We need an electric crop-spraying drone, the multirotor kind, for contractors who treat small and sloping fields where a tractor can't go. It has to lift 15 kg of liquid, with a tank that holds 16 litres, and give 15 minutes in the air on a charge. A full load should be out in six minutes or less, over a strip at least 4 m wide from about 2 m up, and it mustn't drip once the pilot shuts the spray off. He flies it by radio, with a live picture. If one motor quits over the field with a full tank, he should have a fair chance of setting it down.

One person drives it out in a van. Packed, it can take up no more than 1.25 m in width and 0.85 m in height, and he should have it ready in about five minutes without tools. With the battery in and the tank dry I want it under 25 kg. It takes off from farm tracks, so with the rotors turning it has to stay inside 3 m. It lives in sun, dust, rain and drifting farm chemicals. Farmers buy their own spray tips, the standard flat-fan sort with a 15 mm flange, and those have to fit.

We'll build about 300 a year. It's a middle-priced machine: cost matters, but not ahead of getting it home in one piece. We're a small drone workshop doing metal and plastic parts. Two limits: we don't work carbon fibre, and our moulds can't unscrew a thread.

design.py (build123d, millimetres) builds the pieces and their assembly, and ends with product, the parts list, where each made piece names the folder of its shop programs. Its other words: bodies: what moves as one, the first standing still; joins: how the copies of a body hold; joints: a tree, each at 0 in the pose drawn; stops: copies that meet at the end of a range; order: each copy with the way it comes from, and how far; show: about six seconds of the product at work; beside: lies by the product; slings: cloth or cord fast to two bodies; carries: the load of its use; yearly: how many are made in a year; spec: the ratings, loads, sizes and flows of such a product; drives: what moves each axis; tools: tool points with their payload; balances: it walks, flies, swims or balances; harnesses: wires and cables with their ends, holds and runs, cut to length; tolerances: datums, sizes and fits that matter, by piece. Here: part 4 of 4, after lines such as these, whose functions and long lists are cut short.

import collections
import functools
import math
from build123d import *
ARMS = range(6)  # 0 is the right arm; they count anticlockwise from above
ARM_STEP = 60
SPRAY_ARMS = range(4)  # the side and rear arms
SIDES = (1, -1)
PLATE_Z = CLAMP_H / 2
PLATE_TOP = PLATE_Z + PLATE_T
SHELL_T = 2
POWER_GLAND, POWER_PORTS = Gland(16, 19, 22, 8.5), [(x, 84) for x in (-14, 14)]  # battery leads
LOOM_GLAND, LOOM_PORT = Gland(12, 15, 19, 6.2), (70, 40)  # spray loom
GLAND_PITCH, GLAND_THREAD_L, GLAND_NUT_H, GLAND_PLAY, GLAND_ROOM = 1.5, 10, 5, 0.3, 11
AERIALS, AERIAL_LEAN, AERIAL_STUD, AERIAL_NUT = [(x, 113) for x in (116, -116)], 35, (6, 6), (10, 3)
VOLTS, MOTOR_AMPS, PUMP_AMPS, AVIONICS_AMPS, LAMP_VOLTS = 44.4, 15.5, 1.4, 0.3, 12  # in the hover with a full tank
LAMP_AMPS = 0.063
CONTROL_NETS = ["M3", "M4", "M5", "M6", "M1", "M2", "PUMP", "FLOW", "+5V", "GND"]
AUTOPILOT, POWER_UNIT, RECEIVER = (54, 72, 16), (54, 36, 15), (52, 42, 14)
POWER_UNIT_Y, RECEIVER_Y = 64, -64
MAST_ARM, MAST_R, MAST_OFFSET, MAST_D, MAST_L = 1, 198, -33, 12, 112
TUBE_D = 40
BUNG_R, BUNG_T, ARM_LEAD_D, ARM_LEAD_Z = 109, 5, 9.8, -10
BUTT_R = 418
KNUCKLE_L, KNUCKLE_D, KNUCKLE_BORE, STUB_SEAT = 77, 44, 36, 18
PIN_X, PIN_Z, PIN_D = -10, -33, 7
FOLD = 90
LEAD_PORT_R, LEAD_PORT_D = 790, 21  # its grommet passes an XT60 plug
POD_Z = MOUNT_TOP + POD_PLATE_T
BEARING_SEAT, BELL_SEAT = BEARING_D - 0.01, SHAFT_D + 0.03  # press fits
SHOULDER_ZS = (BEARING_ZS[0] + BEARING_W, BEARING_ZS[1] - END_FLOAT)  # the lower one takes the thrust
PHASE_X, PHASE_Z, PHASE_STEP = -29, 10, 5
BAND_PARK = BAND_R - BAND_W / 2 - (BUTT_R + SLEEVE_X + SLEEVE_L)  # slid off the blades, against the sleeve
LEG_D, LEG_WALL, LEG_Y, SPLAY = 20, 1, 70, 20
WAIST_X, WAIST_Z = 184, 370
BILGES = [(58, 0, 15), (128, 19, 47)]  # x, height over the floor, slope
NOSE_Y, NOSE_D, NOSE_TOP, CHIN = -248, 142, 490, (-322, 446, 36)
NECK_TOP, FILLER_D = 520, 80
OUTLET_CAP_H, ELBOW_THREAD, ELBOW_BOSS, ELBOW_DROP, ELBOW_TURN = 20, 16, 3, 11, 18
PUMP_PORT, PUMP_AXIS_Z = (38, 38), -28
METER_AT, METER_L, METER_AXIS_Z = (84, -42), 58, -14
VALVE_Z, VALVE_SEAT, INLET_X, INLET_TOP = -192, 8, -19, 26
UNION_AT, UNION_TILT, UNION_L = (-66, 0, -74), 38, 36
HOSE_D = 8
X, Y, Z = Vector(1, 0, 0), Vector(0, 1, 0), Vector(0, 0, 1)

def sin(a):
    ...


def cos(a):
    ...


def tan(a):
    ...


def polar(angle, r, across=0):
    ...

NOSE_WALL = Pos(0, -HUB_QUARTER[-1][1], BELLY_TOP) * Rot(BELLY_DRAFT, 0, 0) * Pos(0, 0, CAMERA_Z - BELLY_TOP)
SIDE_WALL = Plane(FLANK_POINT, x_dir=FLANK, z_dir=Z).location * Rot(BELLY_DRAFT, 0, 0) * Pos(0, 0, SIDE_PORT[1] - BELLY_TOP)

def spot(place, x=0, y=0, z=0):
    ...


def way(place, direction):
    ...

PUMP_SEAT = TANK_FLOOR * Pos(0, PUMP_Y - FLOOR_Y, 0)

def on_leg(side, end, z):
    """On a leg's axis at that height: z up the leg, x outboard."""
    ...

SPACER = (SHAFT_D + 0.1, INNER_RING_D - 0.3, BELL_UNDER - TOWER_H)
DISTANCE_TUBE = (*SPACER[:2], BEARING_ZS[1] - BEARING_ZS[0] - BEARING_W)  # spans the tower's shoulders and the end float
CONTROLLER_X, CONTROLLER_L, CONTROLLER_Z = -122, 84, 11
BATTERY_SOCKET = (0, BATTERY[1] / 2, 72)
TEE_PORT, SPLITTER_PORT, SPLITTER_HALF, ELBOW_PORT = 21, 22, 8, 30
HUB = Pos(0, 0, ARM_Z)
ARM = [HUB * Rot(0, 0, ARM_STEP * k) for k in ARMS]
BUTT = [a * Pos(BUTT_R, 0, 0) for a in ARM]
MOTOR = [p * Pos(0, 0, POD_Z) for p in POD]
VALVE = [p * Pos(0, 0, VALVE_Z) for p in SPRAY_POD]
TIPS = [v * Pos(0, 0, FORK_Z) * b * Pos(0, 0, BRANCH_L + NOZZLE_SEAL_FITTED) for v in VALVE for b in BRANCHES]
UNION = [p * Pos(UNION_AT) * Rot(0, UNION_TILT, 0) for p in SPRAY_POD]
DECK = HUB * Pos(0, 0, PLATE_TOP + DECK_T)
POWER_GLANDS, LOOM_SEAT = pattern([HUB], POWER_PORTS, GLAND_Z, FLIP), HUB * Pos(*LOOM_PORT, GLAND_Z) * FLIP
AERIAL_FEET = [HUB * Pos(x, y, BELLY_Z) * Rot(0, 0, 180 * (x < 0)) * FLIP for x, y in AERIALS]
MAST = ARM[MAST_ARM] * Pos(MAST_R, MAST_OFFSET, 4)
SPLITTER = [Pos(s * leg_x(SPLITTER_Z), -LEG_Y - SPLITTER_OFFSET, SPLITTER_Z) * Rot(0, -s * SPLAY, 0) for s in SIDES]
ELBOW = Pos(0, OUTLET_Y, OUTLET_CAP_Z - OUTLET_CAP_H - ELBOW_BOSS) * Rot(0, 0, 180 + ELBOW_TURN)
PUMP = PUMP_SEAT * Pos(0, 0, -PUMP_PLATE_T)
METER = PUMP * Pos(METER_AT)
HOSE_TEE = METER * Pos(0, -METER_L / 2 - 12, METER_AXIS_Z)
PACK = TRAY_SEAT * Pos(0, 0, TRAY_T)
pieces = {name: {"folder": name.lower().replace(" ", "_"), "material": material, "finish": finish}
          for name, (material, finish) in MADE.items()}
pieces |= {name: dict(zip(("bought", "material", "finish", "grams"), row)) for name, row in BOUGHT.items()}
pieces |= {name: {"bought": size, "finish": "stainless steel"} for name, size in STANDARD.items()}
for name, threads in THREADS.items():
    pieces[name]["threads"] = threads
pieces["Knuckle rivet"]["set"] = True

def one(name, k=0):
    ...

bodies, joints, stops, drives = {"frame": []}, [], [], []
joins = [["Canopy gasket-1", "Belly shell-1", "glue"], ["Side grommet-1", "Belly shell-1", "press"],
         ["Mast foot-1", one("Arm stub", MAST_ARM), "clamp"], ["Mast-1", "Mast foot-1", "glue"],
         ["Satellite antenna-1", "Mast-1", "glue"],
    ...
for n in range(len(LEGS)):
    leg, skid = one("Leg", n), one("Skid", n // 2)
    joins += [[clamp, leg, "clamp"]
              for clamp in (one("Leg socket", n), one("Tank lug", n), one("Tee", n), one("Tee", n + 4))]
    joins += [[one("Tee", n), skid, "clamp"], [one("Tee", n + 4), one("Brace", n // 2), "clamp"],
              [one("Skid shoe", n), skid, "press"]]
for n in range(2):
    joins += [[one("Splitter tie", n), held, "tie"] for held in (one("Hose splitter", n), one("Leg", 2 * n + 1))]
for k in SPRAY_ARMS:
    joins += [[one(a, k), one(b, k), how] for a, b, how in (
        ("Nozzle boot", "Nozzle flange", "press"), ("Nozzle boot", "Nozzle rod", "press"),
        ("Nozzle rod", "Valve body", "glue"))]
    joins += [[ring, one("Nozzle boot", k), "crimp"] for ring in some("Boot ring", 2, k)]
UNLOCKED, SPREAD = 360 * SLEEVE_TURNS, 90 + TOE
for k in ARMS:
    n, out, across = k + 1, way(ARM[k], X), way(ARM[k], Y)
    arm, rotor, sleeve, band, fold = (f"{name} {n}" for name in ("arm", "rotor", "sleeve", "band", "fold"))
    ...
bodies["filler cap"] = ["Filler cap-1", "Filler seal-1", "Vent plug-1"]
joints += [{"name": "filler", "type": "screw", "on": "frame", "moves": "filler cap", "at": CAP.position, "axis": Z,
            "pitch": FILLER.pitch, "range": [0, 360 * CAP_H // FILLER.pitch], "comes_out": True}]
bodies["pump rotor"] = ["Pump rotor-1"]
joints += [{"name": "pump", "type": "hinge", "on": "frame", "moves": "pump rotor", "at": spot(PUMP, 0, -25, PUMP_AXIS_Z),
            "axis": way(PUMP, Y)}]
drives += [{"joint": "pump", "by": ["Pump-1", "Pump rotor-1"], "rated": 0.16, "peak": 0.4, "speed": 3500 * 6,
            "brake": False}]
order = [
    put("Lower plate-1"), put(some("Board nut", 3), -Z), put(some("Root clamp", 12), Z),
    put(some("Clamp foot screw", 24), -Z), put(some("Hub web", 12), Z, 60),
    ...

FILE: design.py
# ======== Wiring and hoses
# VBAT, 44.4 V 95 A in the hover with a full tank: battery, SB175 plug, two AWG4 leads through glands, distribution board.
#   The battery's own protection guards this rail, and pulling its plug cuts every drive.
#   With all motors at their rating it carries 120 A. The flight controller limits their sum to the plug's 175 A,
#   which is 1.5 times the hover's thrust; single rotors reach their peak for seconds, to right the aircraft.
#   Six motor controllers, 15.5 A each: XT60 and AWG12 through the arm; throttle pulses M1 to M6 in the same braid;
#   three AWG12 phase leads to the stator, 25 A in the hover.
#   The controllers sense the rotor by its voltage: there are no encoders or brakes.
# VPUMP, 44.4 V 1.4 A behind a 5 A fuse: the pump's own controller; its pulses and the flow meter's share the spray harness.
# VAUX, 44.4 V 0.3 A behind a 2 A fuse: the power module.
# +5V, 3 A from the power module on two pairs of wires: flight controller, and through its ports, each limited to 1.5 A,
#   receiver, camera, satellite antenna and flow meter.
# +12V, 0.063 A from each motor controller: the lamp of its arm.
# Liquid, 3 L/min at 3 bar: strainer, elbow, pump, flow meter, tee, two splitters, four drip valves, eight tips.
def end(copy, by, place, at, out, row=None, **more):
    return {"on": copy, "by": by, "at": spot(place, *at), "out": way(place, out),
            **({"row": way(place, row)} if row else {}), **more}


def socket(number, **more):
    return {"board": "Distribution board-1", "ref": f"J{number}", **more}


def hold(place, at, along, **how):
    return {**how, "at": spot(place, *at), "along": way(place, along)}


def via(place, *points):
    return [spot(place, *p) for p in points]


def hose(name, d, start, stop, run, holds=None):
    return {"name": name, "ends": {"in": start, "out": stop}, "holds": holds or {}, "runs": [["in", *run, "out"]],
            "cables": [{"kind": "white PU hose", "d": d, "from": "in", "to": "out"}]}


def arm_harnesses(k):
    n, arm, motor, unit, port = k + 1, ARM[k], MOTOR[k], one("Motor controller", k), LEAD_PORT_R
    under, bung = POD_Z + CONTROLLER_Z, one("Stub bung", k)
    return [
        {"name": f"Arm {n}", "after": unit,
         "ends": {"unit": end(unit, "lead", arm, (port - 2.5, 0, under), -Z, Y),
                  "power": socket(n, after=bung, keyed="each reaches only the socket before its tube"),
                  "throttle": socket(n + 6, after=bung, keyed="each reaches only the socket before its tube")},
         "holds": {"bung": hold(arm, (BUNG_R + BUNG_T / 2, 0, ARM_LEAD_Z), -X, by=bung, after=bung)},
         "runs": [{"via": ["unit", 740, *via(arm, (port - 3, 0, 12), (port - 30, 0, -13), (BUTT_R, 0, -12)), "bung"],
                   "cover": "braid"},
                  ["bung", 44, "power"], ["bung", 61, "throttle"]],
         "wires": [["VBAT", "power.2", "unit.2", "AWG12 red silicone", MOTOR_AMPS],
                   ["GND", "power.1", "unit.3", "AWG12 black silicone", MOTOR_AMPS],
                   [f"M{n}", "throttle.1", "unit.1", "AWG26 white silicone", 0.01],
                   ["GND", "throttle.2", "unit.4", "AWG26 black silicone", 0.01]]},
        {"name": f"Phases {n}", "after": f"@motor {n}",
         "ends": {"motor": end(one("Stator", k), "lead", motor, (PHASE_X, 0, PHASE_Z), -X, Y, pitch=PHASE_STEP),
                  "unit": end(unit, "solder", motor, (CONTROLLER_X + CONTROLLER_L / 2, 0, CONTROLLER_Z + 0.8), X, Y,
                              pitch=PHASE_STEP, after=unit)},
         "runs": [["motor", 52, "unit"]],
         "wires": [[phase, f"motor.{i}", f"unit.{i}", "AWG12 black silicone", 30] for i, phase in enumerate("UVW", 1)]},
        {"name": f"Lamp {n}", "after": unit,
         "ends": {"unit": end(unit, "lead", arm, (port + 4, 0, under), -Z, Y),
                  "lamp": {"board": one("Lamp board", k), "ref": "J1"}},
         "runs": [["unit", 215, *via(arm, (port + 4, 0, 10), (port + 25, 0, -14)), "lamp"]],
         "wires": [["+12V", "unit.1", "lamp.1", "AWG26 red silicone", LAMP_AMPS],
                   ["GND", "unit.2", "lamp.2", "AWG26 black silicone", LAMP_AMPS]]}]


def plug_in(copy, size, y, side, along, by):
    """A socket in a deck module's right or left flank."""
    return end(copy, by, DECK, (side * size[0] / 2, y + along, 7), side * X, Y)


def autopilot(side, along, pins):
    return plug_in("Flight controller-1", AUTOPILOT, 0, side, along, f"JST GH {pins}")


def receiver(side, along, by):
    return plug_in("Receiver-1", RECEIVER, RECEIVER_Y, side, along, by)


def patch(name, a, b, run, nets, amps, cover="twisted"):
    """Signal wires from pin to like pin; the first two are the supply."""
    colours = ["red", "black", "yellow", "green", "white", "blue"]
    return {"name": name, "after": "Satellite antenna-1", "ends": {"a": a, "b": b},
            "runs": [{"via": ["a", *run, "b"], "cover": cover}],
            "wires": [[net, f"a.{i}", f"b.{i}", f"AWG28 {colour} silicone", amps if net in ("+5V", "GND") else 0.01]
                      for i, (net, colour) in enumerate(zip(nets, colours), 1)]}


REAR_LEG, METER_PLUG_Y, PUMP_PLUG_Y = on_leg(1, 1, 0), 26, 44


def up_leg(z):
    return z / cos(SPLAY)


def in_gland(copy, gland, seat):
    return hold(seat, (0, 0, (gland.height - GLAND_THREAD_L) / 2), Z, by=copy)


def on_bilge(bilge, x, y):
    """Tape on one of the sloping faces under the tank."""
    start, z, slope = bilge
    return hold(PUMP_SEAT, (x, y, z + (x - start) * tan(slope) - 2.6 / cos(slope)), (-cos(slope), 0, -sin(slope)),
                by="tape", on="Tank-1")


def inline(pins, y, out, mates):
    """Half of a sealed plug pair behind the right rear leg, where the tank's leads part from the airframe's."""
    return {"by": f"Superseal {pins}", "at": spot(REAR_LEG, 0, y, up_leg(440)), "out": way(REAR_LEG, out),
            "row": way(REAR_LEG, X), "mates": mates}


harnesses = [h for k in ARMS for h in arm_harnesses(k)]
harnesses += [
    {"name": "Battery lead", "after": "Power gland nut-1",
     "ends": {"plus": socket(13, out=Z), "minus": socket(18, out=Z),
              "pack": end("Battery-1", "SB175", PACK, BATTERY_SOCKET, Y, X, after="Battery strap-1")},
     "holds": {"left": in_gland("Power gland-1", POWER_GLAND, POWER_GLANDS[0]),
               "right": in_gland("Power gland-2", POWER_GLAND, POWER_GLANDS[1]), "pair": hold(HUB, (0, 150, -82), Y)},
     "runs": [*([pole, 140, *via(HUB, (s * 11, 20, 12), (s * 13, 62, 12)), gland, 93, "pair"]
                for pole, gland, s in (("plus", "left", -1), ("minus", "right", 1))),
              ["pair", 130, *via(HUB, (0, 185, -118)), "pack"]],
     "wires": [["VBAT", "plus.1", "pack.1", "AWG4 red silicone", 120],
               ["GND", "minus.1", "pack.2", "AWG4 black silicone", 120]]},
    {"name": "Control loom", "after": "Satellite antenna-1",
     "ends": {"board": socket(16), "fc": autopilot(1, -22, 10)},
     "runs": [{"via": ["board", 100, *via(HUB, (15, -22, 10), (50, -22, 24)), "fc"], "cover": "braid"}],
     "wires": [[net, f"board.{i}", f"fc.{i}", "AWG28 silicone " + {"+5V": "red", "GND": "black"}.get(net, "white"), 0.02]
               for i, net in enumerate(CONTROL_NETS, 1)]},
    {"name": "Avionics feed", "after": "Satellite antenna-1",
     "ends": {"board": socket(15), "unit": plug_in("Power module-1", POWER_UNIT, POWER_UNIT_Y, -1, -6, "lead")},
     "runs": [["board", 100, *via(HUB, (-35, 20, 15), (-52, 45, 30)), "unit"]],
     "wires": [["VAUX", "board.2", "unit.1", "AWG20 red silicone", AVIONICS_AMPS],
               ["GND", "board.1", "unit.2", "AWG20 black silicone", AVIONICS_AMPS]]},
    patch("Controller supply", plug_in("Power module-1", POWER_UNIT, POWER_UNIT_Y, 1, -6, "lead"), autopilot(1, 24, 6),
          [60, *via(DECK, (48, 41, 7))],
          ["+5V", "GND", "+5V", "GND", "CANH", "CANL"], 0.8),
    patch("Radio link", receiver(-1, 10, "JST ZH 5"), autopilot(-1, -20, 5), [60, *via(DECK, (-48, -37, 7))],
          ["+5V", "GND", "SBUS", "TX>RX", "RX>TX"], 0.9),
    patch("Camera lead", end("Camera-1", "lead", HUB * NOSE_WALL, (0, 0, 0), Y, X),
          receiver(1, 10, "JST GH 4") | {"after": "Receiver-1"},
          [82, "tape", 125, *via(HUB, (12, -75, -5), (40, -50, 18), (48, -50, 30))],
          ["+5V", "GND", "VIDEO+", "VIDEO-"], 0.6)
    | {"after": "@belly", "holds": {"tape": hold(HUB, (5, -105, 1.3 - PLATE_Z), Y, by="tape", on="Lower plate-1")}},
    patch("Antenna lead", end("Satellite antenna-1", "lead", MAST, (*polar(-ARM_STEP, 15), MAST_L + 2.5), -Z, X),
          autopilot(1, 2, 4) | {"fitted_in_place": True},
          [70, "mast", 170, *via(MAST, (*polar(-ARM_STEP, 13), -10)), *via(HUB * SIDE_WALL, (0, -25, -10)), "wall", 170,
           *via(HUB, (80, 62, 12), (66, 25, 20), (55, 10, 32))],
          ["+5V", "GND", "CANH", "CANL"], 0.1, "sleeve")
    | {"holds": {"mast": hold(MAST, (*polar(-ARM_STEP, MAST_D / 2 + 1.5), 50), -Z, tie="Mast-1"),
                 "wall": hold(HUB * SIDE_WALL, (0, SHELL_T / 2, 0), Y, by="Side grommet-1")}},
    *({"name": f"Aerial {i + 1}", "after": "Satellite antenna-1",
       "ends": {"radio": end("Receiver-1", "U.FL", DECK, (s * 20, RECEIVER_Y - 12, RECEIVER[2]), Z, exit=s * X),
                "foot": end(one("Aerial", i), "lead", AERIAL_FEET[i], (0, 0, -AERIAL_STUD[1]), -Z)},
       "holds": {name: hold(HUB, (s * 90, y, PLATE_TOP + 0.7), -Y, by="tape", on="Upper plate-1")
                 for name, y in (("rear", 50), ("front", -35))},
       "runs": [["foot", 140, *via(HUB, (*AERIALS[i], 0), (*AERIALS[i], PLATE_TOP)), "rear", 86, "front", 95, "radio"]],
       "cables": [{"kind": "coax", "d": 1.1, "from": "radio", "to": "foot"}]}
      for i, s in enumerate(SIDES)),
    {"name": "Spray", "after": "Stub bung-6",
     "ends": {"power": socket(14, fitted_in_place=True), "signal": socket(17, fitted_in_place=True),
              "pump": inline(4, PUMP_PLUG_Y, Z, "Pump lead.plug"), "meter": inline(3, METER_PLUG_Y, Z, "Meter lead.plug")},
     "holds": {"hub": hold(HUB, (50, 24, 10), 2 * X + Y), "gland": in_gland("Loom gland-1", LOOM_GLAND, LOOM_SEAT),
               "leg": hold(REAR_LEG, (0, (LEG_D + LOOM_GLAND.cable) / 2 + 0.3, up_leg(515)), -Z, tie="Leg-1")},
     "runs": [["power", 38, "hub"], ["signal", 55, "hub"],
              {"via": ["hub", 55, "gland", 150, *via(HUB, (85, 70, -72), (120, 90, -82)), "leg"], "cover": "sleeve"},
              ["leg", 75, "pump"], ["leg", 65, "meter"]],
     "wires": [["VPUMP", "power.2", "pump.1", "AWG20 red silicone", PUMP_AMPS],
               ["GND", "power.1", "pump.2", "AWG20 black silicone", PUMP_AMPS],
               ["PUMP", "signal.3", "pump.3", "AWG22 white silicone", 0.01],
               ["GND", "signal.4", "pump.4", "AWG22 black silicone", 0.01],
               ["+5V", "signal.1", "meter.1", "AWG22 red silicone", 0.02],
               ["FLOW", "signal.2", "meter.2", "AWG22 yellow silicone", 0.01],
               ["GND", "signal.5", "meter.3", "AWG22 black silicone", 0.02]]},
    {"name": "Pump lead", "after": "Lug pinch screw-4",
     "ends": {"plug": inline(4, PUMP_PLUG_Y, -Z, "Spray.pump"), "pump": end("Pump-1", "lead", PUMP, (0, 62, -14), Y, X)},
     "holds": {"flank": on_bilge(BILGES[1], 160, 85), "floor": on_bilge(BILGES[0], 90, 85)},
     "runs": [{"via": ["plug", 115, (195, 114, 365), "flank", 100, "floor", 115, *via(PUMP, (25, 90, -10)), "pump"],
               "cover": "sleeve"}],
     "wires": [["VPUMP", "plug.1", "pump.1", "AWG20 red silicone", PUMP_AMPS],
               ["GND", "plug.2", "pump.2", "AWG20 black silicone", PUMP_AMPS],
               ["PUMP", "plug.3", "pump.3", "AWG22 white silicone", 0.01],
               ["GND", "plug.4", "pump.4", "AWG22 black silicone", 0.01]]},
    {"name": "Meter lead", "after": "Lug pinch screw-4",
     "ends": {"plug": inline(3, METER_PLUG_Y, -Z, "Spray.meter"),
              "meter": end("Flow meter-1", "lead", METER, (11.3, 11.3, -6), X + Y, X - Y)},
     "holds": {"flank": on_bilge(BILGES[1], 160, 65)},
     "runs": [{"via": ["plug", 115, (195, 98, 365), "flank", 150, *via(PUMP, (118, 20, 0)), "meter"], "cover": "sleeve"}],
     "wires": [["+5V", "plug.1", "meter.1", "AWG22 red silicone", 0.02],
               ["FLOW", "plug.2", "meter.2", "AWG22 yellow silicone", 0.01],
               ["GND", "plug.3", "meter.3", "AWG22 black silicone", 0.02]]},
    hose("Suction hose", 12, end("Outlet elbow-1", "fitting", ELBOW, (ELBOW_PORT, 0, -ELBOW_DROP), X),
         end("Pump-1", "fitting", PUMP, (-PUMP_PORT[0], PUMP_PORT[1], PUMP_AXIS_Z), -X),
         [415, (-80, -205, 198), (-128, -160, 202), (-110, -70, 218), (-92, 40, 238)]),
    hose("Delivery hose", HOSE_D, end("Pump-1", "fitting", PUMP, (*PUMP_PORT, PUMP_AXIS_Z), X),
         end("Flow meter-1", "fitting", METER, (0, METER_L / 2, METER_AXIS_Z), Y), [80]),
    *(hose(f"Side hose {i + 1}", HOSE_D, end("Hose tee-1", "fitting", HOSE_TEE, (s * TEE_PORT, 0, 0), s * X),
           end(one("Hose splitter", i), "fitting", SPLITTER[i], (0, 0, -SPLITTER_PORT), -Z),
           [length, (s * 150, -55, 268), (s * 194, -88, 335)])
      for i, (s, length) in enumerate(zip(SIDES, (222, 375))))]
for k in SPRAY_ARMS:
    side, below = k // 2, -(TUBE_D + HOSE_D) / 2
    port, rear, back = SPLITTER_HALF * (-1) ** k, k in (1, 2), SIDES[side]
    ties = {"stub": hold(ARM[k], (290 if rear else 250, 0, below), X, tie=one("Arm stub", k)),
            "knuckle": hold(BUTT[k], (-72, *polar(30 * back - 90, (KNUCKLE_D + HOSE_D) / 2)), X, tie=one("Root knuckle", k)),
            "tube": hold(ARM[k], (752, *polar(40 * back - 90, -below)), X, tie=one("Arm tube", k))}
    between_legs = [spot(on_leg(SIDES[side], -1, 495), -LEG_D), spot(on_leg(SIDES[side], 1, 530), LEG_D)]
    riser = [412, *between_legs, "stub", 59] if rear else [230, "stub", 99]
    harnesses += [
        hose(f"Arm hose {k + 1}", HOSE_D,
             end(one("Hose splitter", side), "fitting", SPLITTER[side], (port, 0, SPLITTER_PORT), Z),
             end(one("Hose union", k), "fitting", UNION[k], (-UNION_L / 2, 0, 0), -X),
             [*riser, "knuckle", 414, *via(BUTT[k], (PIN_X, back * 21, -38), (110, 0, -52)), "tube", 88], ties),
        hose(f"Nozzle hose {k + 1}", HOSE_D, end(one("Hose union", k), "fitting", UNION[k], (UNION_L / 2, 0, 0), X),
             end(one("Valve body", k), "fitting", VALVE[k], (INLET_X, 0, INLET_TOP), Z), [94])]


def all_six(joint, value):
    return {f"{joint} {k + 1}": value for k in ARMS}


# The faces that set a rotor's end float
tolerances = {
    "Motor base": {"features": [{"at": [BEARING_SEAT / 2 - 0.5, 0, z], "place": 0.04} for z in SHOULDER_ZS]},
    "Distance tube": {"features": [{"at": [SPACER[1] / 2 - 0.5, 0, DISTANCE_TUBE[2]], "place": 0.03}]}}

EMPTY_GRAMS, BATTERY_GRAMS, HANDSET_GRAMS = 14000, 6000, 650
LIQUID_KG, FULL_THRUST = 15, 150
product = {
    "name": "Crop-spraying hexacopter", "yearly": 300,
    "pieces": pieces, "bodies": bodies, "joins": joins, "joints": joints, "stops": stops, "drives": drives,
    "order": order, "harnesses": harnesses, "tolerances": tolerances,
    "tools": [{"on": "Tank-1", "at": [0, 0, WAIST_Z - 40], "payload_kg": LIQUID_KG}],
    "slings": [["Cap tether-1", "frame", "filler cap"]],
    "balances": True,
    "beside": ["Handset-1", "Handset screen-1"],
    "carries": [{"on": ["Tank-1"], "newtons": 10 * LIQUID_KG}],
    "show": [{"move": all_six("sleeve", UNLOCKED), "seconds": 0.4}, {"move": all_six("fold", FOLD), "seconds": 0.9},
             {"move": all_six("fold", 0), "seconds": 0.9}, {"move": all_six("sleeve", 0), "seconds": 0.4},
             {"move": all_six("band", BAND_PARK), "seconds": 0.4},
             {"move": {f"blade {k + 1}{letter}": SPREAD for k in ARMS for letter in "ab"}, "seconds": 0.9},
             {"light": True, "seconds": 0.3},
             {"move": {**all_six("rotor", 1800), "pump": 2520}, "seconds": 2.5, "steady": True}],
    "spec": {"grams": EMPTY_GRAMS + BATTERY_GRAMS + HANDSET_GRAMS, "volts": VOLTS, "run_hours": 0.25,
             "flows": [{"of": "water", "bar": 0, "in": [0, NOSE_Y, NECK_TOP - 10],
                        "out": spot(ELBOW, ELBOW_PORT - 2, 0, -ELBOW_DROP), "bore": 1.2},
                       {"of": "water", "bar": 3.5, "in": spot(VALVE[0], INLET_X, 0, INLET_TOP - 2),
                        "out": spot(TIPS[0], z=10), "bore": 1}],
             "loads": [{"on": one("Motor base", k), "newtons": FULL_THRUST, "way": Z, "at": MOTOR[k].position}
                       for k in (0, 4)]}}
